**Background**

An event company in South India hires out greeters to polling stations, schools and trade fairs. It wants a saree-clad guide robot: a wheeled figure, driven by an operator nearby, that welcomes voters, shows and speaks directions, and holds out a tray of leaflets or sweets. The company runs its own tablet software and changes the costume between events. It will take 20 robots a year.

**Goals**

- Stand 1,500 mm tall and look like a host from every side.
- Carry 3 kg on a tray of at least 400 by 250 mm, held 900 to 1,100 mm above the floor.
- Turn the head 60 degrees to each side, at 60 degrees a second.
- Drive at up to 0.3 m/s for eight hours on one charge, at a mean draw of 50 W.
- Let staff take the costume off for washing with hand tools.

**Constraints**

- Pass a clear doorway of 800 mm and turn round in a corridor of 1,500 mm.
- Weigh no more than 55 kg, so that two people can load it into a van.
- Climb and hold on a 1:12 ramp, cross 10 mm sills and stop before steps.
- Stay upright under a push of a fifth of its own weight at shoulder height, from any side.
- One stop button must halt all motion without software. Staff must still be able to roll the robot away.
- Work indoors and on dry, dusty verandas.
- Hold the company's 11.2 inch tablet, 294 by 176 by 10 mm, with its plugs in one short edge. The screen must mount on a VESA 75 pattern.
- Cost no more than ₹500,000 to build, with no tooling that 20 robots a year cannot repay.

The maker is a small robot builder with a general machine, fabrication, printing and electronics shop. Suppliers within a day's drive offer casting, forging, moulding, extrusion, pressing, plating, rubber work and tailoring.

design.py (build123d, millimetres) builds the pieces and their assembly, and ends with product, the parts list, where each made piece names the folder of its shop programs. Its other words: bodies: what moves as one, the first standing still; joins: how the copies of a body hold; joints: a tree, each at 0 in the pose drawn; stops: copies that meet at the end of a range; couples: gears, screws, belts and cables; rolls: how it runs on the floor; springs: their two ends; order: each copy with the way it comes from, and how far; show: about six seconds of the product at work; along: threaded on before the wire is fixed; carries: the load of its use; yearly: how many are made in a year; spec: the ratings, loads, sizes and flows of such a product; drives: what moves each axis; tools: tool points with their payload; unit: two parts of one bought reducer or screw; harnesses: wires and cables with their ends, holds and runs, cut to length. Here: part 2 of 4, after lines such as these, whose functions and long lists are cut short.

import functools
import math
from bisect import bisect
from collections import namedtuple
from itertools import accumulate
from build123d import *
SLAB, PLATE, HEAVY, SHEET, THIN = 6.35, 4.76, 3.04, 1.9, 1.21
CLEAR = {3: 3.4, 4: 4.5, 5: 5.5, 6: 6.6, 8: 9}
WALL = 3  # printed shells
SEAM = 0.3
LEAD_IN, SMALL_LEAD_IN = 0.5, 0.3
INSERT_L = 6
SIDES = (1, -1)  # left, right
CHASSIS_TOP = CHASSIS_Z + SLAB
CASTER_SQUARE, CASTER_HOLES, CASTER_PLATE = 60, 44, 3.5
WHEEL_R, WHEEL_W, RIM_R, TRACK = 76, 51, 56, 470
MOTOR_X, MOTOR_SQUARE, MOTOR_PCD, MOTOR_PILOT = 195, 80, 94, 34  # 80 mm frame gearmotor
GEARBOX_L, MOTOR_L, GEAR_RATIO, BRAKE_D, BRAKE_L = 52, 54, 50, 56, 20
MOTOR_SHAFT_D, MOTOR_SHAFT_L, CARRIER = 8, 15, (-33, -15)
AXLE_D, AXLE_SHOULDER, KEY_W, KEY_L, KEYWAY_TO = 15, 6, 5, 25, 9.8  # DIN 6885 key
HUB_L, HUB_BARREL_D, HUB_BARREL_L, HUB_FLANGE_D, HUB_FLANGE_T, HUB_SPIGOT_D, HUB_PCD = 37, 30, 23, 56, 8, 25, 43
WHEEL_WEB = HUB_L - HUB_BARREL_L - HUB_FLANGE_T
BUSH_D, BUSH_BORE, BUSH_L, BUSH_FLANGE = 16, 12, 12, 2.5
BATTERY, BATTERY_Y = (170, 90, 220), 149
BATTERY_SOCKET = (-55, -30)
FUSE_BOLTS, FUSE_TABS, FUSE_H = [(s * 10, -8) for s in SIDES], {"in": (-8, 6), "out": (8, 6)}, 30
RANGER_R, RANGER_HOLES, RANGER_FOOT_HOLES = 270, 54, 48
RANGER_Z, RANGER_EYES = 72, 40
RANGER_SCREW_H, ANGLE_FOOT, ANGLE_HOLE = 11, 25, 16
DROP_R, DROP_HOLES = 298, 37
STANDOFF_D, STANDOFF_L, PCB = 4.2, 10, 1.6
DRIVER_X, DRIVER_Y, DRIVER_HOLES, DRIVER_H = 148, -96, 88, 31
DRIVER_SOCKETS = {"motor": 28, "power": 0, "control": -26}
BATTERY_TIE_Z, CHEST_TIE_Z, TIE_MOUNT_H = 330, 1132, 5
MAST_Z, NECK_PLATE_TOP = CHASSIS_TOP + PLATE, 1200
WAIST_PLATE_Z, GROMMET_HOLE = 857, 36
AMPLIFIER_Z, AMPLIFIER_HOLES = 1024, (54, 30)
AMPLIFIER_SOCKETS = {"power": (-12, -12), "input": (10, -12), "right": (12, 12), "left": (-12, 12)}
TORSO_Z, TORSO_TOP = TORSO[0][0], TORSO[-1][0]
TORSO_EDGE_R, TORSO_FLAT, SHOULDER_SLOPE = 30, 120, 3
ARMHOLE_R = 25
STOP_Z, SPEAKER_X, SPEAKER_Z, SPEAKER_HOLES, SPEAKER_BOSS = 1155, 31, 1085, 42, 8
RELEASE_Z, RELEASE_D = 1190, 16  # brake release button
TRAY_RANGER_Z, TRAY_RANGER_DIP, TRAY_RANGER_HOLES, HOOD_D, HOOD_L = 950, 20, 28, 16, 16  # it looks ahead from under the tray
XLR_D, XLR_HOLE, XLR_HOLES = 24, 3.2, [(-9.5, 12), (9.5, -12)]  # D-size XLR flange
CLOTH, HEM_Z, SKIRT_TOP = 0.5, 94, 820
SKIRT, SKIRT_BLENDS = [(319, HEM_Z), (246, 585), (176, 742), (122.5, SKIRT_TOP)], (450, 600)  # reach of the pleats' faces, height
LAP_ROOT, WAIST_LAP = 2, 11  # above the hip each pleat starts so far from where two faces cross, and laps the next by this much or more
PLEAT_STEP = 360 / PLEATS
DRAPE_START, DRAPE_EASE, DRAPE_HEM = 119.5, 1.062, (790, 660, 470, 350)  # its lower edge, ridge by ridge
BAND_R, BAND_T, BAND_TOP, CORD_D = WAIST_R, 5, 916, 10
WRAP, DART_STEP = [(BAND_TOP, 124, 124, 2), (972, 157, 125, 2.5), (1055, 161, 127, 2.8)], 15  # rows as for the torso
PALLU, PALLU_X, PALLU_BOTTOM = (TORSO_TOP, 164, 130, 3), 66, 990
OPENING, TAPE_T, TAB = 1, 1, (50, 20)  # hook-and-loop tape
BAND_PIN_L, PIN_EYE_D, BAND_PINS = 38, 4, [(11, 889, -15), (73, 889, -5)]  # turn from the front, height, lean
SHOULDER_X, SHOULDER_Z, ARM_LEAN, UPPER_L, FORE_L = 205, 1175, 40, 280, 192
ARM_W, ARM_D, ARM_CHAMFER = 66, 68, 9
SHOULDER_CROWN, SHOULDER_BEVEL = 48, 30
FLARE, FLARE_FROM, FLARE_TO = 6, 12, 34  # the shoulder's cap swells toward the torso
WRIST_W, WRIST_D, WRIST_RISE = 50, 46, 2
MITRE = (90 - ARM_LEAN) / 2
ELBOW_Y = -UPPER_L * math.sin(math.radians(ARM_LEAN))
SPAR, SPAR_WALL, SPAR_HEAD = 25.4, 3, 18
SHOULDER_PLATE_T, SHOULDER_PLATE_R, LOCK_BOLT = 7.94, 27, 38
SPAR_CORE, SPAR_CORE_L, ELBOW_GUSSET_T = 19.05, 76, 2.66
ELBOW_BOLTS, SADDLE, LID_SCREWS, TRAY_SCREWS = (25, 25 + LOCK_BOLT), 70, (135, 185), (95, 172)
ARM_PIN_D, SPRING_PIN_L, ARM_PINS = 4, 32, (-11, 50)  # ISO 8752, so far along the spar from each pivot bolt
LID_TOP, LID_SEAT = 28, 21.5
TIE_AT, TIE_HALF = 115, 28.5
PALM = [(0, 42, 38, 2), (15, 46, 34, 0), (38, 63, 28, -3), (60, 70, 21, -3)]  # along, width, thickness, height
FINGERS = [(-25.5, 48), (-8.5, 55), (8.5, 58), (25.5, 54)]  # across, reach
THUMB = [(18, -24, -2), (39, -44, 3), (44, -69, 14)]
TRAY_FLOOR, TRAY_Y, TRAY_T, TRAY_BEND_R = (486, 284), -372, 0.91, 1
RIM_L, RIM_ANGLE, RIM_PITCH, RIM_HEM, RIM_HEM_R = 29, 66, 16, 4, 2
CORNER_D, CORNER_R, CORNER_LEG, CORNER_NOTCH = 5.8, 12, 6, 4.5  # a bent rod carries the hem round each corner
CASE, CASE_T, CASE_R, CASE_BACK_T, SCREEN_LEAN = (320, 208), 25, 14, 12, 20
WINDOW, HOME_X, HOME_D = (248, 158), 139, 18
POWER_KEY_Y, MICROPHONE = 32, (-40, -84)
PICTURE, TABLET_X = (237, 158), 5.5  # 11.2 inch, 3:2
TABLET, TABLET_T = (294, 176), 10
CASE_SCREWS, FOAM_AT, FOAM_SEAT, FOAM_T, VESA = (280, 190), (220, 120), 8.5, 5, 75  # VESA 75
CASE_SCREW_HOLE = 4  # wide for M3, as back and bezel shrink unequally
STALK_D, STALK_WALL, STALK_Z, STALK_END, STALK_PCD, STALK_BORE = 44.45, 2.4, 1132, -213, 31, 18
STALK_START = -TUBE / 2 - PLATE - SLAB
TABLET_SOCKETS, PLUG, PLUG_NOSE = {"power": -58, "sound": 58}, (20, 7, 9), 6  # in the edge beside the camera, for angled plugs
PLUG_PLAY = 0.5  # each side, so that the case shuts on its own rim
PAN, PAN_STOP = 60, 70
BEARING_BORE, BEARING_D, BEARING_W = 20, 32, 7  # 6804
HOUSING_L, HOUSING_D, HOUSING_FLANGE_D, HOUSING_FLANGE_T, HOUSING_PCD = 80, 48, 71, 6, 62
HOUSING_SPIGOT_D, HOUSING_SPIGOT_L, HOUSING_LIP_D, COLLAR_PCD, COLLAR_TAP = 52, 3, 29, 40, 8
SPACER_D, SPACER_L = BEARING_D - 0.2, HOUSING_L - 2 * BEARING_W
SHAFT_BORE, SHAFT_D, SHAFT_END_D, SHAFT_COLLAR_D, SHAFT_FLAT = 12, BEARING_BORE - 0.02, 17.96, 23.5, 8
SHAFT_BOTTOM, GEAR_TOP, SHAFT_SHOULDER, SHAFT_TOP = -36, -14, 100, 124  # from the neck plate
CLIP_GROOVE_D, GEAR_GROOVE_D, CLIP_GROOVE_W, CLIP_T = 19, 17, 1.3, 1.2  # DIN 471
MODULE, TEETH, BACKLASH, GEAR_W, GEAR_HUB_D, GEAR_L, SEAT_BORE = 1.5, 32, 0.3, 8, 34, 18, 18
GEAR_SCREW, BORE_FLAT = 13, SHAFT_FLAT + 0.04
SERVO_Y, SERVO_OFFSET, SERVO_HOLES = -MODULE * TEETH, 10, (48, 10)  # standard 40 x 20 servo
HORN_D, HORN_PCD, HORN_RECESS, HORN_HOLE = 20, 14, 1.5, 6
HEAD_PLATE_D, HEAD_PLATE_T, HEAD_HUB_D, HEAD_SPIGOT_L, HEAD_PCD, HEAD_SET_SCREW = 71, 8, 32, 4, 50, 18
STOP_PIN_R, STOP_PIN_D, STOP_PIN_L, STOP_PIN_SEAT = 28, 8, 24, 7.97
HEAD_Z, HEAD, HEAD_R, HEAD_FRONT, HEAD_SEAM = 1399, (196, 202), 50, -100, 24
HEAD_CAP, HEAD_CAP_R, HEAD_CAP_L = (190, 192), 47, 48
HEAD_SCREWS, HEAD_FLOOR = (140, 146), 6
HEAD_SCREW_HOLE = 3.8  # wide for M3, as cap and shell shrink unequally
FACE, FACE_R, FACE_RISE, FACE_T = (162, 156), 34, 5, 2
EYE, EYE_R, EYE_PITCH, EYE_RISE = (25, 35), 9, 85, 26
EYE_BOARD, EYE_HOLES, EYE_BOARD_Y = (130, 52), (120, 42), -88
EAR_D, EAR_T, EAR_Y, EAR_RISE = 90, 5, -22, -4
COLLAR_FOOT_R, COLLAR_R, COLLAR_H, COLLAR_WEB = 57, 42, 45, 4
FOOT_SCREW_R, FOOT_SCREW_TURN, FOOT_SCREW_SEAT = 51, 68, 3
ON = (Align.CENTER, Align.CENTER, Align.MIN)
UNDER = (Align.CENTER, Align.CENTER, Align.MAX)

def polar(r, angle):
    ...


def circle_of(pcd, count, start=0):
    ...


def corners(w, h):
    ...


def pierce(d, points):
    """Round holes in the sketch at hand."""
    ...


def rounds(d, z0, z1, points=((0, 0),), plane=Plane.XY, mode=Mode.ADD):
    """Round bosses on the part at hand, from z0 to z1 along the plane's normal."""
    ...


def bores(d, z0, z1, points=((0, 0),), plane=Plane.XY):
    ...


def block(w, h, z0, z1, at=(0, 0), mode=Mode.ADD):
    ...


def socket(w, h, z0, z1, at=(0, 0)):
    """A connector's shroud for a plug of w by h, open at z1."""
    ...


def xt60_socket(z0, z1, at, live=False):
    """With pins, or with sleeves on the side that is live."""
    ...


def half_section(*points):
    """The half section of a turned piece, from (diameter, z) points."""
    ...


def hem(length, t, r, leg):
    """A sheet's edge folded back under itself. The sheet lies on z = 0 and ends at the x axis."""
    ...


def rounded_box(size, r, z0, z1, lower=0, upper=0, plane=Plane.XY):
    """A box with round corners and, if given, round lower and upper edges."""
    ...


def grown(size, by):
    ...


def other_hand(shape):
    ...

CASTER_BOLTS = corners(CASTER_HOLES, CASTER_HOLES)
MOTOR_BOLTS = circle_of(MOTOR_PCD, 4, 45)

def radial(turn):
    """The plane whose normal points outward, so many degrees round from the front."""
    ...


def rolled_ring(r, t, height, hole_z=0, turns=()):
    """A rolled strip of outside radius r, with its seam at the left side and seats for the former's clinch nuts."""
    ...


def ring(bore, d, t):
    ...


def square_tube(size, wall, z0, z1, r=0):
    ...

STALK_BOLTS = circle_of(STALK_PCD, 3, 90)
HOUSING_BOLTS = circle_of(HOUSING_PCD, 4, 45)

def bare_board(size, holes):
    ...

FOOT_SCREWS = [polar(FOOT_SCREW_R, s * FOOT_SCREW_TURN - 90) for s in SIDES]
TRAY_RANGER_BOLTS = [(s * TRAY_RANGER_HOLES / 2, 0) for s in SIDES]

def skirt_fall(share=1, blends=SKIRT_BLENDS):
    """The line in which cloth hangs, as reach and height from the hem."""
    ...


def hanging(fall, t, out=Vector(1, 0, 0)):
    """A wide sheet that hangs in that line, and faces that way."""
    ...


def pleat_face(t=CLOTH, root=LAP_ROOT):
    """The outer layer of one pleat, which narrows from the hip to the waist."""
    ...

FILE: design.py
def make_skirt_tape():  # it closes the skirt's back from waist to hem; its two layers are drawn as one
    with BuildPart() as part:
        add(pleat_face(CLOTH + TAPE_T, 2.5 * LAP_ROOT))
        add(hanging(skirt_fall(), CLOTH), mode=Mode.SUBTRACT)
        split(bisect_by=Plane((0, LAP_ROOT, 0), z_dir=polar(1, 95 - PLEAT_STEP / 2)), keep=Keep.BOTTOM)
    return part.part


def drape_panel(first, second, hems):
    """Cloth that hangs from the waist across the ridges of two pleats, at those angles."""
    a, b = (Vector(polar(DRAPE_EASE, angle)) for angle in (first, second))
    along = (b - a).normalized()
    out = along.cross(Vector(0, 0, 1))
    radius = lambda z: next(r0 + (r1 - r0) * (z - z0) / (z1 - z0) for (r0, z0), (r1, z1) in zip(SKIRT, SKIRT[1:]) if z <= z1)
    p, q = (Vector(fold.dot(along) * radius(z), z - HEM_Z) for fold, z in zip((a, b), hems))
    with BuildPart() as part:
        add(hanging(skirt_fall(a.dot(out), ()), CLOTH, out))
        for fold, keep in ((a, Keep.TOP), (b, Keep.BOTTOM)):
            split(bisect_by=Plane((0, 0, 0), z_dir=Vector(0, 0, 1).cross(fold)), keep=keep)
        split(bisect_by=Plane(along * p.X + Vector(0, 0, p.Y), z_dir=along * (p - q).Y + Vector(0, 0, (q - p).X)))
    return part.part


def make_hip_drape():  # in flat panels from dart to dart
    hems = DRAPE_HEM + DRAPE_HEM[::-1]
    ridges = [DRAPE_START + k * PLEAT_STEP for k in range(len(hems))]
    with BuildPart() as part:
        for k in range(len(hems) - 1):
            add(drape_panel(*ridges[k:k + 2], hems[k:k + 2]))
        with Locations(*[Rot(0, 0, angle) for angle in ridges[1:-1]]):  # darts
            Box(SKIRT[0][0], SEAM, SKIRT[2][1] + 1 - HEM_Z, align=(Align.MIN, Align.CENTER, Align.MIN), mode=Mode.SUBTRACT)
    return part.part


PIN_PLACES = [radial(turn).location * Pos(0, z, BAND_R + BAND_T / 2) * Rot(0, 0, lean) for turn, z, lean in BAND_PINS]
BAND = Pos(0, 0, SKIRT_TOP) * Rot(0, 0, 90)
PIN_EYES = [(BAND.inverse() * place * Pos(0, s * ((BAND_PIN_L + PIN_EYE_D) / 2 - 1.1))).position for place in PIN_PLACES for s in SIDES]


def make_waist_band():
    with BuildPart() as part:
        add(rolled_ring(BAND_R + BAND_T, BAND_T, BAND_TOP - SKIRT_TOP))
        block(4 * BAND_T, OPENING, 0, BAND_TOP, (BAND_R, 0), Mode.SUBTRACT)
        for at in PIN_EYES:
            bores(PIN_EYE_D, -BAND_T, BAND_T, plane=Plane(at, z_dir=(at.X, at.Y, 0)))
    return part.part


def cloth_reach(row, turn, flat):
    """How far taut cloth that faces this way stands from the axis, on a section of the torso."""
    z, w, d, n = row
    x, y = polar(1, turn)
    power = n / (n - 1)
    return flat if turn == 90 and z > BAND_TOP else (abs(w * x) ** power + abs(d * y) ** power) ** (1 / power)


def darted(fall, tips):
    """fall(turn) gives a panel's (reach, height) points; the darts end below tips."""
    forms = []
    for out in (0, CLOTH):
        with BuildPart() as form:
            for turn in range(0, 180, DART_STEP):
                with BuildSketch(Plane.XZ.rotated((0, 0, turn))):
                    Polygon(*fall(turn), *[(-p.X, p.Y) for p in fall(turn)[::-1]], align=None)
                    if out:
                        offset(amount=out, kind=Kind.INTERSECTION)
                extrude(amount=200, both=True, mode=Mode.INTERSECT if turn else Mode.ADD)
        forms.append(form.part)
    with BuildPart() as part:
        add(forms[1])
        add(forms[0], mode=Mode.SUBTRACT)
        for edge in forms[0].edges():
            low, high = sorted((edge @ 0, edge @ 1), key=lambda p: p.Z)
            if low.Z + 1 < high.Z < tips - TORSO_Z:
                outward = sum((face.normal_at() for face in forms[0].faces() if edge in face.edges()), Vector())
                with Locations(Plane(edge @ 0.5, x_dir=outward, z_dir=high - low)):
                    Box(4 * CLOTH, SEAM, edge.length + 1, mode=Mode.SUBTRACT)
    return part.part


def make_saree_wrap():
    def fall(turn):
        foot, knee, top = (Vector(cloth_reach(row, turn, WRAP[0][2]), row[0] - TORSO_Z) for row in WRAP)
        return [foot + (foot - knee) / 10, knee, top + (top - knee) / 10][::2 if turn == 90 else 1]

    with BuildPart() as part:
        add(darted(fall, WRAP[-1][0]))
        low, high, waist = WRAP[0][0] - TORSO_Z, WRAP[-1][0] - TORSO_Z, WRAP[0][1] + 2 * CLOTH
        dip = waist * math.tan(math.radians(15))  # the lower edge is square to the cloth
        revolve(half_section((0, low + dip), (4 * waist, low - dip), (4 * waist, high), (0, high)), Axis.Z, mode=Mode.INTERSECT)
        block(OPENING, 40, 0, 400, (0, TORSO_FLAT), Mode.SUBTRACT)
        bores(HOOD_D + 4, 100, 150, [(0, TRAY_RANGER_Z - TORSO_Z)], Plane.XZ)  # an eye for the tray ranger
    return part.part


def make_pallu():
    def fall(turn):
        reach = cloth_reach(PALLU, turn, WRAP[0][2] + CLOTH)
        edge = Vector(reach - TORSO_EDGE_R, TORSO_TOP - TORSO_Z - TORSO_EDGE_R)
        return [Vector(reach, BAND_TOP - TORSO_Z), *[edge + Vector(polar(TORSO_EDGE_R / math.cos(math.radians(15)), angle)) for angle in (15, 45, 75)]]

    with BuildPart() as part:
        add(darted(fall, TORSO_TOP + 1))
        block(200, 400, PALLU_BOTTOM - TORSO_Z, 400, (PALLU_X + 100, 0), Mode.INTERSECT)
        # the armhole is slit down to the hem, so that the pallu comes off with the arm in place
        bores(2 * ARMHOLE_R, 100, 200, [(0, SHOULDER_Z - TORSO_Z)], Plane.YZ)
        block(40, OPENING, 0, SHOULDER_Z - TORSO_Z, (PALLU[1], 0), Mode.SUBTRACT)
    return part.part


# ---------------------------------------------------------------- arms and tray

UPPER_MITRE = Plane((0, 0, -UPPER_L), x_dir=(1, 0, 0), z_dir=(0, *polar(1, 90 - MITRE)))  # faces the shoulder
FORE_MITRE = Plane((0, 0, 0), x_dir=(1, 0, 0), z_dir=(0, *polar(1, 180 + MITRE)))  # faces the hand
ELBOW_PIVOTS, ELBOW_LOCKS = ([polar(r, 90 - ARM_LEAN), (-r, 0)] for r in ELBOW_BOLTS)  # in the upper arm, in the forearm
ELBOW_PINS = [polar(ELBOW_BOLTS[0] + r, angle) for angle in (90 - ARM_LEAN, 180) for r in ARM_PINS]
SHOULDER_PINS = [(0, -r) for r in ARM_PINS]


def make_upper_spar():
    with BuildPart() as part:
        add(square_tube(SPAR, SPAR_WALL, -UPPER_L - SPAR, SPAR_HEAD))
        split(bisect_by=UPPER_MITRE.offset(SEAM))
        bores(CLEAR[8], -SPAR, SPAR, [(0, 0), (0, ELBOW_BOLTS[0] - UPPER_L)], Plane.YZ)
        bores(CLEAR[6], -SPAR, SPAR, [(0, -LOCK_BOLT), (0, ELBOW_BOLTS[1] - UPPER_L)], Plane.YZ)
        bores(CLEAR[4], -SPAR, SPAR, [(0, -r) for r in LID_SCREWS], Plane.YZ)
        bores(ARM_PIN_D, -SPAR, SPAR, SHOULDER_PINS + [(0, ELBOW_BOLTS[0] + r - UPPER_L) for r in ARM_PINS], Plane.YZ)
    return part.part


def make_spar_core():  # keeps the shoulder and elbow bolts from crushing the tube
    with BuildPart() as part:
        block(SPAR_CORE, SPAR_CORE, SPAR_HEAD - SPAR_CORE_L, SPAR_HEAD)
        bores(CLEAR[8], -SPAR, SPAR, plane=Plane.YZ)
        bores(CLEAR[6], -SPAR, SPAR, [(0, -LOCK_BOLT)], Plane.YZ)
        bores(ARM_PIN_D, -SPAR, SPAR, SHOULDER_PINS, Plane.YZ)
    return part.part


def make_forearm_spar():
    with BuildPart() as part:
        add(square_tube(SPAR, SPAR_WALL, -SPAR, FORE_L), rotation=(90, 0, 0))
        split(bisect_by=FORE_MITRE.offset(SEAM))
        bores(CLEAR[8], -SPAR, SPAR, ELBOW_PIVOTS[1:], Plane.YZ)
        bores(CLEAR[6], -SPAR, SPAR, ELBOW_LOCKS[1:], Plane.YZ)
        bores(ARM_PIN_D, -SPAR, SPAR, ELBOW_PINS[2:], Plane.YZ)
        bores(CLEAR[4], 0, SPAR, [(0, -r) for r in TRAY_SCREWS])
    return part.part


def make_elbow_gusset():
    leg = ELBOW_BOLTS[0] + ARM_PINS[1] - 6
    with BuildPart() as part:
        with BuildSketch():
            for angle in (90 - ARM_LEAN, 180):
                with Locations(polar(leg / 2, angle)):
                    SlotCenterToCenter(leg, 28, rotation=angle)
            pierce(CLEAR[8], ELBOW_PIVOTS)
            pierce(CLEAR[6], ELBOW_LOCKS)
            pierce(ARM_PIN_D, ELBOW_PINS)
        extrude(amount=ELBOW_GUSSET_T)
    return part.part


def arm_section(plane, w, d, inset, stretch=1):
    """A rectangle with bevelled corners, so much inside the skin."""
    x, y, c = w / 2 - inset, d / 2 - inset, ARM_CHAMFER - 0.6 * inset
    quarter = [(x, y - c), (x - c, y)]
    half = quarter + [(-a, b) for a, b in quarter[::-1]]
    with BuildSketch(plane) as sketch:
        Polygon(*[(s * a, s * b * stretch) for s in SIDES for a, b in half], align=None)
        if not inset:
            fillet(sketch.vertices(), 6)
    return sketch.sketch


def upper_arm_form(inset):
    crown = Plane((0, 0, SHOULDER_CROWN), z_dir=(math.sin(math.radians(SHOULDER_BEVEL)), 0, math.cos(math.radians(SHOULDER_BEVEL))))
    with BuildPart() as part:
        loft([arm_section(Plane((-wider / 2, 0, z)), ARM_W + wider, ARM_D, inset)
              for z, wider in ((-UPPER_L - ARM_D, 0), (FLARE_FROM, 0), (FLARE_TO, FLARE), (2 * SHOULDER_CROWN, FLARE))], ruled=True)
        split(bisect_by=crown.offset(-inset), keep=Keep.BOTTOM)
        if not inset:
            fillet(part.faces().sort_by(Axis.Z)[-1].edges(), 4)
            split(bisect_by=UPPER_MITRE.offset(SEAM / 2))
    return part.part


def lid_room(play):
    """What the lid takes of the upper arm's inner side."""
    with BuildPart() as part:
        block(20, 2 * ARM_D, -2 * UPPER_L, LID_TOP + play, (ARM_CHAMFER - ARM_W / 2 - 10 + play, 0))
    return part.part


LID_BOLTS = [(0, -r) for r in LID_SCREWS]


def make_left_arm_cover():
    with BuildPart() as part:
        add(upper_arm_form(0))
        add(upper_arm_form(WALL), mode=Mode.SUBTRACT)
        add(lid_room(SEAM), mode=Mode.SUBTRACT)
        block(ARM_W / 2 - 1, SPAR + 16, -SADDLE, WALL - SADDLE, (ARM_W / 4 - 0.5, 0))  # a saddle on the spar
        block(SPAR, SPAR + 2 * SEAM, -SADDLE, WALL - SADDLE, mode=Mode.SUBTRACT)
        rounds(14, SPAR / 2, ARM_W / 2 - 1, LID_BOLTS, Plane.YZ)
        bores(5, SPAR / 2, SPAR / 2 + INSERT_L + 2, LID_BOLTS, Plane.YZ)
        bores(7, 0, ARM_W, [(14, -10)], Plane.YZ)  # vents
        with BuildSketch(Plane.XZ), Locations((9, 17)):
            SlotOverall(26, 5, rotation=-SHOULDER_BEVEL)
        extrude(amount=ARM_D, mode=Mode.SUBTRACT)
    return part.part


def make_right_arm_cover():
    return other_hand(make_left_arm_cover())


def make_left_arm_lid():
    with BuildPart() as part:
        add(upper_arm_form(0))
        add(upper_arm_form(WALL), mode=Mode.SUBTRACT)
        add(lid_room(0), mode=Mode.INTERSECT)
        rounds(14, 1 - ARM_W / 2, -SPAR / 2, [(0, -SADDLE), *LID_BOLTS], Plane.YZ)
        bores(CLEAR[4], -ARM_W, 0, LID_BOLTS, Plane.YZ)
        bores(8, -ARM_W, -LID_SEAT, LID_BOLTS, Plane.YZ)
        with BuildSketch(Plane.YZ), Locations((0, LID_TOP)):  # the shoulder stub passes here
            SlotCenterToCenter(2 * LID_TOP, 44, rotation=90)
        extrude(amount=-ARM_W, mode=Mode.SUBTRACT)
    return part.part


def make_right_arm_lid():
    return other_hand(make_left_arm_lid())


def forearm_form(inset):
    wrist = Plane((0, -FORE_L, WRIST_RISE), x_dir=(1, 0, 0), z_dir=(0, -1, 0))
    with BuildPart() as part:
        loft([arm_section(FORE_MITRE.offset(SEAM / 2), ARM_W, ARM_D, inset, 1 / math.cos(math.radians(MITRE))),
              arm_section(wrist.offset(-inset), WRIST_W, WRIST_D, inset)], ruled=True)
    return part.part


def make_forearm_cover():
    screws = [(0, -r) for r in TRAY_SCREWS]
    with BuildPart() as room:
        add(forearm_form(WALL))
        for at in screws:  # bulkheads that sit on the spar
            block(ARM_W, WALL, -ARM_D, ARM_D, at, Mode.SUBTRACT)
    with BuildPart() as part:
        add(forearm_form(0))
        add(room.part, mode=Mode.SUBTRACT)
        rounds(16, SPAR / 2, ARM_D / 2, screws)
        block(SPAR + 0.6, 2 * FORE_L, -SPAR / 2 - 0.6, SPAR / 2, (0, -FORE_L), Mode.SUBTRACT)
        bores(CLEAR[4], 0, ARM_D, screws)
    return part.part


def digit(joints, r):
    """A finger through its joints."""
    with BuildPart() as part:
        for a, b in zip(map(Vector, joints), map(Vector, joints[1:])):
            with Locations(Plane(a, z_dir=b - a)):
                Cylinder(r - 0.5, (b - a).length, align=ON)
        with Locations(*joints):
            Sphere(r)
    return part.part


@functools.cache
def make_left_hand():
    bore, r = SPAR - 2 * SPAR_WALL, 8
    knuckle, low = -PALM[-1][0] + 3, PALM[-1][3]
    with BuildPart() as spigot:
        length = FORE_L - TRAY_SCREWS[0] + 10
        block(bore - 2 * SEAM, length, 2 * SEAM - bore / 2, bore / 2, (0, length / 2))
        chamfer(spigot.faces().sort_by(Axis.Y)[-1].edges(), 1)
        bores(5, bore / 2 - INSERT_L - 2, bore, [(0, FORE_L - at) for at in TRAY_SCREWS])
    with BuildPart() as part:
        for along, w, t, z in PALM:
            with BuildSketch(Plane.XZ.offset(along)), Locations((0, z)):
                RectangleRounded(w, t, 0.42 * t)
        loft()
        for x, reach in FINGERS:
            add(digit([(x, knuckle, low), (x, knuckle - 0.55 * reach, low + 10), (x, knuckle - reach, ARM_D / 2 - r)], r))
        add(digit(THUMB, r + 1))
        add(spigot.part)
    return part.part


def make_right_hand():
    return other_hand(make_left_hand())


RIM_SLOPE = Plane(Vector(0, 0, TRAY_BEND_R + TRAY_T) + Vector(0, *polar(TRAY_BEND_R + TRAY_T, RIM_ANGLE - 90)), x_dir=(1, 0, 0), z_dir=(0, *polar(1, RIM_ANGLE + 90)))
RIM_BEAD = RIM_SLOPE.from_local_coords((0, RIM_L, -RIM_HEM_R))  # the middle of the hem, from the floor's edge


def tray_rim(side):
    """One flared, pierced and hemmed side of the tray, mitred to meet the next. Its bend starts on the x axis and it rises toward +y."""
    notch, bead = RIM_L - CORNER_NOTCH, side / 2 + RIM_BEAD.Y - CORNER_R - CORNER_LEG
    mitre = [(side / 2 + RIM_SLOPE.from_local_coords((0, up, TRAY_T)).Y - SEAM / 2, up) for up in (0, notch)]
    end = [*mitre, (bead, notch), (bead, RIM_L)]
    count = int(side // RIM_PITCH) - 1
    with BuildPart() as part:
        with BuildSketch(Plane.XZ), Locations((0, TRAY_T / 2)):
            Rectangle(side - 2, TRAY_T)
        revolve(axis=Axis((0, 0, TRAY_BEND_R + TRAY_T), (1, 0, 0)), revolution_arc=RIM_ANGLE)
        with BuildSketch(RIM_SLOPE):
            Polygon(*end, *[(-x, up) for x, up in end[::-1]], align=None)
            with Locations((0, 19.5)), GridLocations(RIM_PITCH, 0, count + 1, 1):
                Circle(4.5, mode=Mode.SUBTRACT)
            with Locations((0, 10)), GridLocations(RIM_PITCH, 0, count, 1):
                Rectangle(6.5, 6.5, rotation=45, mode=Mode.SUBTRACT)
        extrude(amount=TRAY_T)
        with Locations(RIM_SLOPE.location * Pos(0, RIM_L)):
            add(hem(2 * bead, TRAY_T, RIM_HEM_R, RIM_HEM))
    return part.part


def make_tray_corner():  # welded to both hems and over the mitre, and dressed
    with BuildPart() as part:
        with BuildLine():
            FilletPolyline((CORNER_R, -CORNER_LEG), (CORNER_R, CORNER_R), (-CORNER_LEG, CORNER_R), radius=CORNER_R)
        with BuildSketch(Plane.XZ.offset(CORNER_LEG)), Locations((CORNER_R, 0)):
            Circle(CORNER_D / 2)
        sweep()
    return part.part


def make_tray():
    w, d = TRAY_FLOOR
    with BuildPart() as part:
        with BuildSketch() as floor:
            Rectangle(w, d)
            chamfer(floor.vertices(), 1)
            pierce(5, [(s * SHOULDER_X, ELBOW_Y - r - TRAY_Y) for s in SIDES for r in TRAY_SCREWS])
            with Locations(*[(s * SHOULDER_X + b * (TIE_HALF + 0.6), ELBOW_Y - TIE_AT - TRAY_Y) for s in SIDES for b in SIDES]):
                SlotOverall(9, 3, rotation=90, mode=Mode.SUBTRACT)
        extrude(amount=TRAY_T)
        for length, reach, turns in ((w, d / 2, (0, 180)), (d, w / 2, (90, 270))):
            rim = tray_rim(length)
            with Locations(*[Rot(0, 0, a) * Pos(0, reach) for a in turns]):
                add(rim)
    return part.part


# ---------------------------------------------------------------- screen

def make_stalk_foot():
    with BuildPart() as part:
        with BuildSketch():
            Circle(STALK_D / 2 + 5)
            pierce(STALK_BORE, [(0, 0)])
            pierce(5, STALK_BOLTS)
        extrude(amount=SLAB)
    return part.part


def make_stalk_tube():
    length = STALK_START - STALK_END
    with BuildPart() as part:
        add(ring(STALK_D - 2 * STALK_WALL, STALK_D, length + STALK_D))
        split(bisect_by=Plane((0, 0, length), z_dir=(0, *polar(1, 90 - SCREEN_LEAN))), keep=Keep.BOTTOM)
    return part.part


def make_screen_plate():
    with BuildPart() as part:
        with BuildSketch():
            RectangleRounded(VESA + 18, VESA + 18, 9)
            pierce(STALK_D - 8, [(0, 0)])
            pierce(4, corners(VESA, VESA))
        extrude(amount=PLATE)
    return part.part


# Bosses in both halves of the case keep the tablet's plugs from turning
PLUG_CHEEK = (TABLET_T - PLUG[1]) / 2 - PLUG_PLAY
PLUG_CHEEKS = [(TABLET_X - (TABLET[0] + PLUG[2]) / 2, y - math.copysign(PLUG[0] / 2, y)) for y in TABLET_SOCKETS.values()]


def make_screen_back():
    with BuildPart() as part:
        add(rounded_box(CASE, CASE_R, 0, CASE_BACK_T, lower=5))
        add(rounded_box(grown(CASE, -WALL), CASE_R - WALL, WALL, CASE_T, lower=2), mode=Mode.SUBTRACT)
        rounds(13, 1, CASE_BACK_T, corners(*CASE_SCREWS))
        rounds(30, 1, FOAM_SEAT, corners(*FOAM_AT))
        for s in SIDES:  # ribs
            block(CASE[0] - WALL, WALL, 2, CASE_BACK_T - 1.5, (0, s * (VESA / 2 - 8)))
            for x in (VESA / 2 + 8, FOAM_AT[0] / 2 - 20):
                block(WALL, CASE[1] - WALL, 2, CASE_BACK_T - 1.5, (s * x, 0))
        block(FOAM_AT[0] / 2, 28, WALL, CASE_T, (-FOAM_AT[0] / 4, 0), Mode.SUBTRACT)  # the leads' way through the ribs
        block(30, VESA, WALL + 2, CASE_T, (WALL + 15 - CASE[0] / 2, 0), Mode.SUBTRACT)
        rounds(7, 1, CASE_BACK_T + PLUG_CHEEK, PLUG_CHEEKS)
        with BuildSketch(), GridLocations(9, 150, 8, 2):  # vents
            SlotOverall(28, 4, rotation=90)
        extrude(amount=WALL, mode=Mode.SUBTRACT)
        bores(CASE_SCREW_HOLE, 0, CASE_T, corners(*CASE_SCREWS))
        bores(6.5, 0, CASE_BACK_T - 6, corners(*CASE_SCREWS))
        bores(CLEAR[4], 0, WALL, corners(VESA, VESA))
        bores(STALK_D - 8, 0, WALL)
    return part.part


def make_screen_bezel():
    glass = CASE_BACK_T + TABLET_T
    with BuildPart() as part:
        add(rounded_box(CASE, CASE_R, CASE_BACK_T, CASE_T, upper=4))
        add(rounded_box(grown(CASE, -WALL), CASE_R - WALL, 0, glass, upper=1), mode=Mode.SUBTRACT)
        rounds(13, CASE_BACK_T, glass, corners(*CASE_SCREWS))
        with Locations((TABLET_X, 0)):  # the rib round the tablet, its crush ribs and its gap for the plugs
            add(rounded_box(grown(TABLET, 3), 11, CASE_BACK_T, glass))
            add(rounded_box(grown(TABLET, 1), 9, 0, glass), mode=Mode.SUBTRACT)
            rounds(1.8, CASE_BACK_T + 3, glass, corners(TABLET[0] + 2, TABLET[1] - 26) + corners(FOAM_AT[0], TABLET[1] + 2))
            block(8, TABLET[1] - 36, 0, glass, (-TABLET[0] / 2, 0), Mode.SUBTRACT)
        rounds(7, glass - PLUG_CHEEK, glass, PLUG_CHEEKS)
        bores(3.5, TABLET[0] / 2, CASE[0], [(POWER_KEY_Y, CASE_BACK_T + TABLET_T / 2)], Plane.YZ)  # a pin reaches the power key
        bores(2, glass, CASE_T, [MICROPHONE])
        bores(4, CASE_BACK_T, CASE_BACK_T + INSERT_L + 2, corners(*CASE_SCREWS))
        with BuildSketch(Plane.XY.offset(glass)):
            RectangleRounded(*WINDOW, 2)
            with Locations((-WINDOW[0] / 2, 0)):  # camera
                RectangleRounded(36, 38, 9)
            with Locations((HOME_X, 0)):
                Circle(HOME_D / 2)
        extrude(amount=WALL, mode=Mode.SUBTRACT)
    return part.part


def make_tablet_pad():
    with BuildPart() as part:
        Cylinder(14, FOAM_T, align=ON)
    return part.part


# ---------------------------------------------------------------- neck

COLLAR_BOLTS = circle_of(COLLAR_PCD, 3, 90)
HEAD_BOLTS = circle_of(HEAD_PCD, 4, 45)
HORN_BOLTS = circle_of(HORN_PCD, 4)
STOP_PIN = (0, -STOP_PIN_R)


def make_neck_housing():
    c = LEAD_IN
    with BuildPart() as part:
        revolve(half_section((HOUSING_LIP_D, -HOUSING_SPIGOT_L), (HOUSING_SPIGOT_D - 2 * c, -HOUSING_SPIGOT_L), (HOUSING_SPIGOT_D, c - HOUSING_SPIGOT_L),
                             (HOUSING_SPIGOT_D, 0), (HOUSING_FLANGE_D, 0), (HOUSING_FLANGE_D, HOUSING_FLANGE_T), (HOUSING_D, HOUSING_FLANGE_T),
                             (HOUSING_D, HOUSING_L - c), (HOUSING_D - 2 * c, HOUSING_L), (BEARING_D + 2 * c, HOUSING_L), (BEARING_D, HOUSING_L - c),
                             (BEARING_D, 0), (HOUSING_LIP_D, 0)), Axis.Z)
        bores(CLEAR[3], 0, HOUSING_FLANGE_T, HOUSING_BOLTS)
        bores(3, HOUSING_L - COLLAR_TAP, HOUSING_L, COLLAR_BOLTS)
        bores(2.5, HOUSING_L - COLLAR_TAP - 2, HOUSING_L, COLLAR_BOLTS)
    return part.part


def make_bearing_spacer():
    return ring(HOUSING_LIP_D, SPACER_D, SPACER_L)


SET_SCREWS = (GEAR_TOP - GEAR_SCREW, SHAFT_SHOULDER + HEAD_SET_SCREW)
SHAFT_FLATS = [(SHAFT_BOTTOM, GEAR_TOP), (SET_SCREWS[1] - 4, SET_SCREWS[1] + 4)]  # for the gear's D-bore, and for the head's set screw


def make_neck_shaft():
    c, e = LEAD_IN, SMALL_LEAD_IN
    with BuildPart() as part:
        revolve(half_section((SHAFT_BORE, SHAFT_BOTTOM + e), (SHAFT_BORE + 2 * e, SHAFT_BOTTOM), (SHAFT_END_D - 2 * c, SHAFT_BOTTOM),
                             (SHAFT_END_D, SHAFT_BOTTOM + c), (SHAFT_END_D, GEAR_TOP), (SHAFT_D - 2 * e, GEAR_TOP), (SHAFT_D, GEAR_TOP + e),
                             (SHAFT_D, -CLIP_GROOVE_W), (CLIP_GROOVE_D, -CLIP_GROOVE_W), (CLIP_GROOVE_D, 0), (SHAFT_D, 0),
                             (SHAFT_D, HOUSING_L), (SHAFT_COLLAR_D, HOUSING_L), (SHAFT_COLLAR_D, SHAFT_SHOULDER), (SHAFT_END_D, SHAFT_SHOULDER),
                             (SHAFT_END_D, SHAFT_TOP - c), (SHAFT_END_D - 2 * c, SHAFT_TOP), (SHAFT_BORE + 2 * e, SHAFT_TOP), (SHAFT_BORE, SHAFT_TOP - e)), Axis.Z)
        with Locations((0, 0, GEAR_TOP - GEAR_L - CLIP_GROOVE_W)):
            add(ring(GEAR_GROOVE_D, SHAFT_D, CLIP_GROOVE_W), mode=Mode.SUBTRACT)
        for ends in SHAFT_FLATS:
            block(20, 4, *ends, (0, SHAFT_FLAT + 2), Mode.SUBTRACT)
    return part.part


def gear_outline():
    """A 20 degree involute spur gear with a tooth on +x."""
    pitch = MODULE * TEETH / 2
    base, root, tip = pitch * math.cos(math.radians(20)), pitch - 1.25 * MODULE, pitch + MODULE

    def half_angle(r):
        involute = lambda radius: math.tan(a := math.acos(min(base / radius, 1))) - a
        return math.degrees((math.pi * MODULE / 2 - BACKLASH / 2) / (2 * pitch) + involute(pitch) - involute(r))

    with BuildSketch() as sketch:
        with BuildLine():
            for k in range(TEETH):
                middle = 360 * k / TEETH
                rising, falling = ([polar(r, middle + s * half_angle(r)) for r in (root, base, pitch, tip)] for s in (-1, 1))
                for flank in (rising, falling):
                    Line(*flank[:2])
                    ThreePointArc(*flank[1:])
                RadiusArc(rising[-1], falling[-1], -tip)
                RadiusArc(falling[0], polar(root, middle + 360 / TEETH - half_angle(root)), -root)
        make_face()
    return sketch.sketch


def make_neck_gear():
    with BuildPart() as part:
        extrude(gear_outline(), GEAR_W, dir=(0, 0, -1))
        rounds(GEAR_HUB_D, -GEAR_L, -GEAR_W)
        with BuildSketch():
            Circle(SEAT_BORE / 2)
            split(bisect_by=Plane.XZ.offset(-BORE_FLAT))
        extrude(amount=-GEAR_L, mode=Mode.SUBTRACT)
        mouth = SEAT_BORE + 2 * SMALL_LEAD_IN
        revolve(half_section((0, 0), (mouth, 0), (0, -mouth / 2)), Axis.Z, mode=Mode.SUBTRACT)
        bores(4, -GEAR_HUB_D, 0, [(0, -GEAR_SCREW)], Plane.XZ)
    return part.part


def make_servo_gear():
    with BuildPart() as part:
        extrude(gear_outline(), GEAR_W, dir=(0, 0, -1))
        bores(HORN_D + 0.1, -HORN_RECESS, 0)
        bores(HORN_HOLE, -GEAR_W, 0)
        bores(CLEAR[3], -GEAR_W, 0, HORN_BOLTS)
    return part.part


def make_head_plate():
    c, top, seat = LEAD_IN, SHAFT_TOP - SHAFT_SHOULDER, HEAD_SPIGOT_L + HEAD_PLATE_T
    with BuildPart() as part:
        revolve(half_section((SEAT_BORE, c), (SEAT_BORE + 2 * c, 0), (HEAD_HUB_D - 2 * c, 0), (HEAD_HUB_D, c), (HEAD_HUB_D, HEAD_SPIGOT_L),
                             (HEAD_PLATE_D, HEAD_SPIGOT_L), (HEAD_PLATE_D, seat), (HEAD_HUB_D, seat), (HEAD_HUB_D, top - c),
                             (HEAD_HUB_D - 2 * c, top), (SEAT_BORE, top)), Axis.Z)
        bores(4, 0, seat, HEAD_BOLTS)
        bores(STOP_PIN_SEAT, 0, seat, [STOP_PIN])
        bores(4, -HEAD_HUB_D, 0, [(0, HEAD_SET_SCREW)], Plane.XZ)
    return part.part


# ---------------------------------------------------------------- head

def make_neck_collar():
    web = NECK_PLATE_TOP + HOUSING_L - TORSO_TOP
    throat = web + COLLAR_WEB + 2
    waist = (0.7 * COLLAR_R + 0.3 * COLLAR_FOOT_R, throat / 2)
    play = math.degrees(0.5 / STOP_PIN_R)
    with BuildPart() as part:
        with BuildSketch(Plane.XZ):
            with BuildLine():
                ThreePointArc((COLLAR_FOOT_R, 0), waist, (COLLAR_R, throat))
                Polyline((COLLAR_R, throat), (COLLAR_R, COLLAR_H), (COLLAR_R - WALL, COLLAR_H), (COLLAR_R - WALL, COLLAR_H - 1),
                         (STOP_PIN_R - 3, COLLAR_H - 1), (STOP_PIN_R - 3, web + COLLAR_WEB),
                         (HOUSING_LIP_D / 2, web + COLLAR_WEB), (HOUSING_LIP_D / 2, web), (COLLAR_R - WALL, web))
                ThreePointArc((COLLAR_R - WALL, web), (waist[0] - WALL, waist[1] - 1), (COLLAR_FOOT_R - WALL - 1, 0))
                Line((COLLAR_FOOT_R - WALL - 1, 0), (COLLAR_FOOT_R, 0))
            make_face()
        revolve(axis=Axis.Z)
        with BuildPart(mode=Mode.PRIVATE) as bosses:
            with BuildSketch(Plane.XZ):
                with BuildLine():
                    ThreePointArc((COLLAR_FOOT_R - 1, 0), (waist[0] - 1, waist[1]), (COLLAR_R - 1, throat))
                    Polyline((COLLAR_R - 1, throat), (0, throat), (0, 0), (COLLAR_FOOT_R - 1, 0))
                make_face()
            revolve(axis=Axis.Z)
            with BuildSketch(), Locations(*FOOT_SCREWS):
                Circle(5.5)
            extrude(amount=throat, mode=Mode.INTERSECT)
        add(bosses.part)
        bores(CLEAR[3], 0, FOOT_SCREW_SEAT, FOOT_SCREWS)
        bores(6.5, FOOT_SCREW_SEAT, throat, FOOT_SCREWS)
        bores(CLEAR[3], web, throat, COLLAR_BOLTS)
        with BuildSketch(Plane.XY.offset(web + COLLAR_WEB)):  # the stop pin's slot
            with BuildLine(mode=Mode.PRIVATE):
                path = CenterArc((0, 0), STOP_PIN_R, play - 90 - PAN_STOP, 2 * (PAN_STOP - play))
            SlotArc(path, STOP_PIN_D + 1)
        extrude(amount=COLLAR_H, dir=(0, 0, 1), mode=Mode.SUBTRACT)
    return part.part


EYES = [(s * EYE_PITCH / 2, EYE_RISE) for s in SIDES]

EYE_BOLTS = [(x, z + EYE_RISE) for x, z in corners(*EYE_HOLES)]
EAR_X = HEAD[0] / 2 - 1


def make_head_shell():
    front, floor = -HEAD_FRONT, -HEAD[1] / 2
    with BuildPart() as part:
        add(rounded_box(HEAD, HEAD_R, -HEAD_SEAM, front, lower=6, upper=15, plane=Plane.XZ))
        add(rounded_box(grown(HEAD, -WALL), HEAD_R - WALL, WALL - HEAD_SEAM, front - FACE_T - WALL, lower=3, upper=11, plane=Plane.XZ), mode=Mode.SUBTRACT)
        add(rounded_box(grown(HEAD_CAP, -WALL), HEAD_CAP_R - WALL, -HEAD_SEAM, 0, plane=Plane.XZ), mode=Mode.SUBTRACT)
        with BuildSketch(Plane.XZ.offset(front)), Locations((0, FACE_RISE)):
            RectangleRounded(*grown(FACE, SEAM), FACE_R + SEAM)
        extrude(amount=-FACE_T, mode=Mode.SUBTRACT)
        with BuildSketch(Plane.XZ.offset(front)), Locations(*EYES):
            RectangleRounded(*grown(EYE, -2), EYE_R - 2)
        extrude(amount=-10, mode=Mode.SUBTRACT)
        # bosses for the eye board and the cap
        rounds(9, -EYE_BOARD_Y, front - FACE_T - 1, EYE_BOLTS, Plane.XZ)
        bores(4, -EYE_BOARD_Y, INSERT_L + 1.5 - EYE_BOARD_Y, EYE_BOLTS, Plane.XZ)
        with BuildSketch(Plane.XZ.offset(-HEAD_SEAM)):
            for x, z in corners(*HEAD_SCREWS):
                with Locations((x + math.copysign(4, x), z + math.copysign(4, z))):
                    SlotCenterToCenter(11, 11, rotation=math.copysign(45, x * z))
            RectangleRounded(*grown(HEAD, -6), HEAD_R - 6, mode=Mode.INTERSECT)
        extrude(amount=10)
        bores(4, -HEAD_SEAM, INSERT_L + 2 - HEAD_SEAM, corners(*HEAD_SCREWS), Plane.XZ)
        for s in SIDES:
            rounds(12, s * (EAR_X - 10), s * EAR_X, [(EAR_Y, EAR_RISE)], Plane.YZ)
            bores(EAR_D + 2 * SEAM, s * EAR_X, s * HEAD[0], [(EAR_Y, EAR_RISE)], Plane.YZ)
            bores(4, s * (EAR_X - INSERT_L - 2), s * EAR_X, [(EAR_Y, EAR_RISE)], Plane.YZ)
        # the dust lip over the collar, and the seat of the head plate
        rounds(2 * COLLAR_R + 7, floor - 8, floor + HEAD_FLOOR)
        bores(2 * COLLAR_R + 2, floor - 8, floor)
        bores(HEAD_PLATE_D + 1, floor + HEAD_FLOOR, floor + 20)
        bores(HEAD_HUB_D + 0.4, floor, floor + HEAD_FLOOR)
        bores(CLEAR[4], floor, floor + HEAD_FLOOR, HEAD_BOLTS)
        bores(CLEAR[STOP_PIN_D], floor, floor + HEAD_FLOOR, [STOP_PIN])
    return part.part


def make_head_cap():
    inside = grown(HEAD_CAP, -WALL)
    with BuildPart() as room:
        add(rounded_box(inside, HEAD_CAP_R - WALL, 0, HEAD_CAP_L - WALL, upper=19))
        bores(11, 0, HEAD_CAP_L, corners(*HEAD_SCREWS))
    with BuildPart() as part:
        add(rounded_box(HEAD_CAP, HEAD_CAP_R, 0, HEAD_CAP_L, upper=22))
        add(room.part, mode=Mode.SUBTRACT)
        bores(2 * COLLAR_R + 8, HEAD[1] / 2 - HEAD_FLOOR - 2, HEAD[1], [(0, -HEAD_SEAM)], Plane.XZ)
        for s in SIDES:  # locating tongues
            block(3, 60, 0, 6, (s * (inside[0] / 2 - 1), 0))
            block(2.2, 60, -4, 0, (s * (inside[0] / 2 - 1.4), 0))
        bores(HEAD_SCREW_HOLE, 0, HEAD_CAP_L, corners(*HEAD_SCREWS))
        bores(6.5, 6, HEAD_CAP_L, corners(*HEAD_SCREWS))
    return part.part


def make_ear():
    with BuildPart() as part:
        Cylinder(EAR_D / 2, EAR_T, align=ON)
        fillet(part.edges().sort_by(Axis.Z)[-1], 2.5)
        bores(CLEAR[3], 0, EAR_T)
        bores(6.5, EAR_T - 2, EAR_T)
    return part.part


def make_face_window():
    with BuildPart() as part:
        with BuildSketch():
            RectangleRounded(*FACE, FACE_R)
            with Locations(*[(x, z - FACE_RISE) for x, z in EYES]):
                RectangleRounded(*grown(EYE, 0.1), EYE_R + 0.1, mode=Mode.SUBTRACT)
        extrude(amount=FACE_T)
    return part.part


def make_eye_lens():
    return rounded_box(EYE, EYE_R, 0, FACE_T)


# ---------------------------------------------------------------- bought units

def make_gearbox():
    with BuildPart() as part:
        add(rounded_box((MOTOR_SQUARE, MOTOR_SQUARE), 6, -GEARBOX_L, 0))
        rounds(MOTOR_PILOT, 0, 3)
        bores(18.1, -GEARBOX_L, 3)
        bores(MOTOR_PILOT + 0.05, -GEARBOX_L, 2.5 - GEARBOX_L)
        bores(50.2, CARRIER[0] - 0.1, CARRIER[1] + 0.1)
        bores(6, -14, 0, MOTOR_BOLTS)
        bores(5, -GEARBOX_L, 12 - GEARBOX_L, MOTOR_BOLTS)
    return part.part


def flatted_shaft_end(play):
    with BuildPart() as part:
        rounds(MOTOR_SHAFT_D + 2 * play, 3 - GEARBOX_L, MOTOR_SHAFT_L + play - GEARBOX_L)
        split(bisect_by=Plane.YZ.offset(MOTOR_SHAFT_D / 2 - 1 + play), keep=Keep.BOTTOM)
    return part.part


def make_sun_gear():
    with BuildPart() as part:
        rounds(18, 3 - GEARBOX_L, CARRIER[0] - 0.2)
        add(flatted_shaft_end(0.02), mode=Mode.SUBTRACT)
    return part.part


KEY_AT = Plane((AXLE_D / 2 - 3, 0, AXLE_SHOULDER + HUB_L / 2), x_dir=(0, 0, 1), z_dir=(1, 0, 0))
AXLE_END = AXLE_SHOULDER + HUB_L - 1


def make_gearbox_shaft():
    with BuildPart() as part:
        rounds(18, CARRIER[0], AXLE_SHOULDER)
        rounds(50, *CARRIER)  # planet carrier
        rounds(AXLE_D - 0.02, AXLE_SHOULDER, AXLE_END)
        chamfer(part.edges().sort_by(Axis.Z)[-1], LEAD_IN)
        bores(6, AXLE_END - 16, AXLE_END)
        with BuildSketch(KEY_AT):
            SlotOverall(KEY_L, KEY_W)
        extrude(amount=KEY_W, mode=Mode.SUBTRACT)
    return part.part


def make_key():
    with BuildPart() as part:
        with BuildSketch():
            SlotOverall(KEY_L, KEY_W)
        extrude(amount=KEY_W)
    return part.part


MOTOR_LEAD = (46, 0, -GEARBOX_L - 34)


def make_drive_motor():
    end = -GEARBOX_L - MOTOR_L
    with BuildPart() as part:
        with BuildSketch(Plane.XY.offset(end)):
            Circle(MOTOR_SQUARE / 2 - 1)
            with PolarLocations(MOTOR_SQUARE / 2, 12, 15):
                Rectangle(8, 5, mode=Mode.SUBTRACT)
        extrude(amount=MOTOR_L - 10)
        add(rounded_box((MOTOR_SQUARE, MOTOR_SQUARE), 6, -GEARBOX_L - 10, -GEARBOX_L))
        rounds(BRAKE_D, end - BRAKE_L, end)
        rounds(13, 30, MOTOR_LEAD[0], [MOTOR_LEAD[1:]], Plane.YZ)
        bores(37, end + 9.9, end + 42.1)
        rounds(MOTOR_PILOT, -GEARBOX_L, 2 - GEARBOX_L)
        bores(MOTOR_SHAFT_D + 0.1, end + 3, 2 - GEARBOX_L)
        bores(CLEAR[5], end, -GEARBOX_L, MOTOR_BOLTS)
    return part.part


def make_motor_rotor():
    end = -GEARBOX_L - MOTOR_L
    with BuildPart() as part:
        rounds(MOTOR_SHAFT_D, end + 4, 3 - GEARBOX_L)
        add(flatted_shaft_end(0))
        rounds(36, end + 10, end + 42)
    return part.part


def make_wheel_rim():
    with BuildPart() as part:
        rounds(2 * RIM_R, -WHEEL_W / 2, WHEEL_W / 2)
        for s in SIDES:
            bores(2 * RIM_R - 8, s * WHEEL_WEB / 2, s * WHEEL_W)
        bores(HUB_SPIGOT_D + 0.1, -WHEEL_WEB, WHEEL_WEB)
        bores(CLEAR[5], -WHEEL_WEB, WHEEL_WEB, circle_of(HUB_PCD, 4, 45))
        bores(19, -WHEEL_WEB, WHEEL_WEB, circle_of(80, 8))
    return part.part


def make_tyre():
    with BuildPart() as part:
        Cylinder(WHEEL_R, WHEEL_W)
        fillet(part.edges().filter_by(GeomType.CIRCLE), 10)
        bores(2 * RIM_R, -WHEEL_W, WHEEL_W)
    return part.part


def make_caster_plate():
    with BuildPart() as part:
        add(rounded_box((CASTER_SQUARE, CASTER_SQUARE), 6, -CASTER_PLATE, 0))
        rounds(40, -8, -CASTER_PLATE)
        rounds(10, -14, -8)
        rounds(18, -16, -13.1)
        bores(CLEAR[6], -CASTER_PLATE, 0, CASTER_BOLTS)
    return part.part


def make_caster_fork(size):
    axle, half = (size.trail, size.r - size.height), size.width / 2 + 3
    with BuildPart() as part:
        with BuildSketch(Plane.YZ) as cheek:
            Polygon((-16, -12), (axle[0] - 6, axle[1] - 8), (axle[0] + 10, axle[1] - 8), (16, -12), align=None)
            fillet(cheek.vertices().group_by(Axis.Y)[0], 6)
        extrude(amount=half, both=True)
        block(size.width + 1, 100, -size.height, 0, mode=Mode.SUBTRACT)
        rounds(42, -13, -8.05)
        bores(10.1, -13, -8)
        rounds(8, -half - 1.5, half + 1.5, [axle], Plane.YZ)
    return part.part


def make_caster_wheel(size):
    with BuildPart() as part:
        Cylinder(size.r, size.width)
        fillet(part.edges().filter_by(GeomType.CIRCLE), 4)
        bores(8.1, -size.width, size.width)
    return part.part


def make_pivot_bush():
    with BuildPart() as part:
        rounds(BUSH_D + 0.04, -BUSH_L, 0)
        chamfer(part.edges().sort_by(Axis.Z)[0], LEAD_IN)
        rounds(22, 0, BUSH_FLANGE)
        bores(BUSH_BORE, -BUSH_L, BUSH_FLANGE)
    return part.part


def make_battery():
    with BuildPart() as part:
        add(rounded_box(BATTERY[:2], 5, 0, BATTERY[2], lower=3, upper=3))
        xt60_socket(BATTERY[2], BATTERY[2] + 8, BATTERY_SOCKET, live=True)
    return part.part


def make_fuse_holder():  # the fuse pulls out to the rear
    with BuildPart() as part:
        add(rounded_box((30, 28), 3, 0, 2))
        block(26, 16, 2, FUSE_H - 8, (0, 6))
        block(19, 7, 10, 15, (0, 17))
        for at in FUSE_TABS.values():
            block(0.8, 6.3, FUSE_H - 8, FUSE_H, at)
        bores(CLEAR[3], 0, 2, FUSE_BOLTS)
    return part.part


def make_motor_driver():
    with BuildPart() as part:
        add(rounded_box((60, DRIVER_HOLES + 10), 3, 0, 3))
        add(rounded_box((56, DRIVER_HOLES - 10), 3, 3, DRIVER_H - 9, upper=1))
        bores(CLEAR[3], 0, 3, [(0, s * DRIVER_HOLES / 2) for s in SIDES])
        for name, size in (("motor", (18, 9.6)), ("control", (14.8, 5.7))):
            socket(*size, DRIVER_H - 9, DRIVER_H, (0, DRIVER_SOCKETS[name]))
        xt60_socket(DRIVER_H - 9, DRIVER_H, (0, DRIVER_SOCKETS["power"]))
    return part.part


RANGER_SOCKET = CHASSIS_TOP + RANGER_SCREW_H - RANGER_Z


def make_ranger():
    eyes = [(s * RANGER_EYES / 2, 0) for s in SIDES]
    with BuildPart() as part:
        block(RANGER_HOLES + 12, 31, 0, 8, (0, 5))
        rounds(16, 8, 18, eyes)
        bores(13, 17, 18, eyes)
        socket(12.3, 5.7, 0, -7, (0, RANGER_SOCKET + 1))
        bores(CLEAR[3], 0, 8, [(s * RANGER_HOLES / 2, RANGER_SOCKET) for s in SIDES])
    return part.part


def make_tray_ranger():
    with BuildPart() as part:
        add(bare_board((TRAY_RANGER_HOLES + 8, 22), TRAY_RANGER_BOLTS))
        rounds(HOOD_D, -HOOD_L, 0)
        bores(HOOD_D - 4, -HOOD_L, 1 - HOOD_L)
        socket(7.8, 4.5, PCB, PCB + 5)
    return part.part


def make_drop_sensor():
    with BuildPart() as part:
        with BuildSketch():
            SlotCenterToCenter(DROP_HOLES, 7.5)
            pierce(CLEAR[3], [(s * DROP_HOLES / 2, 0) for s in SIDES])
        extrude(amount=1.5)
        block(29.5, 13, 0, 10)
        rounds(8, -3, 0, [(-7, 0), (7, 0)])
        socket(7.8, 4.5, 10, 15)
    return part.part


def make_main_switch():
    with BuildPart() as part:
        rounds(24, 0, 2)
        rounds(17, 2, 4.5)
        rounds(20, -12, 0)
        rounds(18, -20, -12)
        for s in SIDES:
            block(0.8, 6.3, -28, -20, (s * 5, 0))
    return part.part


def make_charge_socket():
    with BuildPart() as part:
        add(rounded_box((26, 31), 3.5, 0, 2))
        rounds(23.6, -20, 0)
        bores(19.5, -12, 2)
        rounds(15.5, -12, 1)
        bores(2.5, -10, 1, circle_of(8, 3, 90))
        rounds(2.5, -25, -20, [(-6, 0), (0, 0), (6, 0)])
        bores(CLEAR[3], 0, 2, XLR_HOLES)
    return part.part


def make_stop_button():
    with BuildPart() as part:
        rounds(40, 14, 26)
        fillet(part.edges().sort_by(Axis.Z)[-1], 7)
        rounds(29, 0, 7)
        rounds(22, -14, 14)
        rounds(19, -32, -14)
        for s in SIDES:
            block(0.5, 2.8, -39, -32, (s * 4, 0))
    return part.part


def make_release_button():
    with BuildPart() as part:
        rounds(RELEASE_D + 3, 0, 2)
        bores(RELEASE_D - 3, 1.5, 2)
        rounds(RELEASE_D, -12, 0)
        rounds(RELEASE_D - 2, -22, -12)
        for s in SIDES:
            block(0.5, 2.8, -29, -22, (s * 4, 0))
    return part.part


def make_speaker():
    with BuildPart() as part:
        add(rounded_box((52, 52), 5, -2, 0))
        revolve(half_section((0, -2), (46, -2), (28, -13), (32, -13), (32, -25), (0, -25)), Axis.Z)
        revolve(half_section((0, 0), (43, 0), (16, -8), (0, -5)), Axis.Z, mode=Mode.SUBTRACT)
        block(16, 4, -10, -2, (0, -22))
        bores(3.2, -2, 0, corners(SPEAKER_HOLES, SPEAKER_HOLES))
    return part.part


def make_amplifier():
    with BuildPart() as part:
        add(bare_board(grown(AMPLIFIER_HOLES, 4), corners(*AMPLIFIER_HOLES)))
        block(20, 12, PCB, 9)
        for x in (-6, -2, 2, 6):
            block(2, 12, 4, 9, (x, 0), Mode.SUBTRACT)
        rounds(8, PCB, 12, [(-19, 0), (19, 0)])
        for name, at in AMPLIFIER_SOCKETS.items():
            socket(*{"power": (7.9, 8.5), "input": (9.8, 5.7)}.get(name, (7.3, 5.7)), PCB, PCB + 7, at)
    return part.part


PLUG_SEATS = {name: Plane((TABLET_X - TABLET[0] / 2, y, TABLET_T / 2), x_dir=(0, -y, 0), z_dir=(-1, 0, 0)) for name, y in TABLET_SOCKETS.items()}


def plug_tongue(name):
    with BuildPart() as part:
        if name == "power":
            add(rounded_box((8.3, 2.5), 1.2, -6.5, 0))  # USB-C
        else:
            rounds(3.5, -14, 0)  # 3.5 mm jack
    return part.part


def make_angled_plug(name):
    with BuildPart() as part:
        with Locations((PLUG[0] / 2 - PLUG_NOSE, 0)):
            add(rounded_box(PLUG[:2], 1.5, 0, PLUG[2], upper=1))
        add(plug_tongue(name))
    return part.part


def make_tablet():
    with BuildPart() as part:
        with Locations((TABLET_X, 0)):
            add(rounded_box(TABLET, 8, 0, TABLET_T, lower=3))
            block(*grown(PICTURE, 0.5), TABLET_T - 1, TABLET_T, mode=Mode.SUBTRACT)
            block(1, 10, TABLET_T / 2 - 1, TABLET_T / 2 + 1, (TABLET[0] / 2, POWER_KEY_Y))
        bores(11, TABLET_T - 0.5, TABLET_T, [(HOME_X, 0)])
        bores(4, TABLET_T - 0.5, TABLET_T, [(2 * TABLET_X - HOME_X, 0)])
        for name, seat in PLUG_SEATS.items():
            with Locations(seat):
                add(plug_tongue(name), mode=Mode.SUBTRACT)
    return part.part


def make_display():
    with BuildPart() as part:
        block(*PICTURE, TABLET_T - 1, TABLET_T, (TABLET_X, 0))
    return part.part


def make_servo():
    with BuildPart() as part:
        with Locations((SERVO_OFFSET, 0)):
            add(rounded_box((40, 20), 1.5, -9, 29))
            add(rounded_box((54, 19), 2, 0, 2.5))
        bores(4.2, 0, 2.5, [(x + SERVO_OFFSET, y) for x, y in corners(*SERVO_HOLES)])
        bores(6, -9, 0)
        bores(12.2, -5.1, -1.9)
    return part.part


HORN_Z = GEAR_TOP - HORN_RECESS


def make_servo_horn():
    with BuildPart() as part:
        rounds(HORN_D, HORN_Z, HORN_Z + 4)
        rounds(5.9, HORN_Z, -1)
        rounds(12, -5, -2)
        bores(3, HORN_Z, HORN_Z + 4, HORN_BOLTS)
    return part.part


def make_circlip(groove):
    with BuildPart() as part:
        with BuildSketch():
            Circle(groove / 2 + 2.5)
            with GridLocations(6, 0, 2, 1), Locations((0, groove / 2 + 1.5)):
                Circle(2.2)
                Circle(1, mode=Mode.SUBTRACT)
            Circle(groove / 2, mode=Mode.SUBTRACT)
            with Locations((0, groove / 2 + 1.5)):
                Rectangle(1.4, 8, mode=Mode.SUBTRACT)
        extrude(amount=CLIP_T)
    return part.part


def make_grommet(t):
    d = GROMMET_HOLE
    with BuildPart() as part:
        revolve(half_section((d - 6, -2), (d + 4, -2), (d + 4, 0), (d, 0), (d, t), (d + 4, t), (d + 4, t + 2), (d - 6, t + 2)), Axis.Z)
    return part.part


def make_neck_bush():
    with BuildPart() as part:
        rounds(SHAFT_BORE + 4, -3, 0)
        rounds(SHAFT_BORE + 0.08, 0, 8)
        chamfer(part.edges().sort_by(Axis.Z)[-1], LEAD_IN)
        bores(SHAFT_BORE - 2.5, -3, 8)
        fillet(part.edges().filter_by(GeomType.CIRCLE).group_by(Axis.Z)[0].sort_by(SortBy.RADIUS)[0], 2.5)
    return part.part


def make_tie_mount():  # the cable lies along y
    with BuildPart() as part:
        add(rounded_box((19, 19), 2, 0, 1.5))
        block(7, 9, 1.5, TIE_MOUNT_H)
        block(7, 5, 1.5, 3.5, mode=Mode.SUBTRACT)
    return part.part


def make_tray_tie():
    top = ARM_D / 2 + TRAY_T
    low = -ARM_D / 2 + ((ARM_D - WRIST_D) / 2 + WRIST_RISE) * TIE_AT / FORE_L
    x, c = TIE_HALF, ARM_CHAMFER - 1
    with BuildPart() as part:
        with BuildSketch(Plane.XZ):
            inside = Polygon((x, top), (-x, top), (-x, low + c), (c - x, low), (x - c, low), (x, low + c), align=None)
            offset(amount=1.2)
            add(inside, mode=Mode.SUBTRACT)
        extrude(amount=2.4, both=True)
        block(5, 8, top - 10, top - 4, (x + 3, 0))
    return part.part


def make_waist_cord(d):
    with BuildPart() as part:
        Torus(BAND_R + BAND_T + d / 2, d / 2)
    return part.part


def make_tape_tab():  # its two layers are drawn as one
    return rounded_box(TAB, 3, 0, TAPE_T)


def make_safety_pin():  # closed, with its point behind the band
    with BuildPart() as part:
        with BuildSketch(Plane.YZ):
            RectangleRounded(BAND_PIN_L, BAND_T + 2, 1.2)
            Rectangle(BAND_PIN_L - 2, BAND_T, mode=Mode.SUBTRACT)
        extrude(amount=0.5, both=True)
        with Locations((0, BAND_PIN_L / 2 - 3)):
            add(rounded_box((4, 7), 1.5, BAND_T / 2, BAND_T / 2 + 1.5))
    return part.part


def make_cord_stud():
    with BuildPart() as part:
        Cylinder(4.5, 3, align=ON)
        fillet(part.edges().sort_by(Axis.Z)[-1], 2.5)
    return part.part


def make_screw(d, length, head, height, key, dome=False):
    with BuildPart() as part:
        Cylinder(head / 2, height, align=ON)
        fillet(part.edges().sort_by(Axis.Z)[-1], 0.8 * height if dome else 0.1 * d)
        Cylinder(d / 2, length, align=UNDER)
        chamfer(part.edges().sort_by(Axis.Z)[0], 0.1 * d)
        with BuildSketch(Plane.XY.offset(height)):
            RegularPolygon(key / 2, 6, major_radius=False)
        extrude(amount=-0.55 * height, mode=Mode.SUBTRACT)
    return part.part
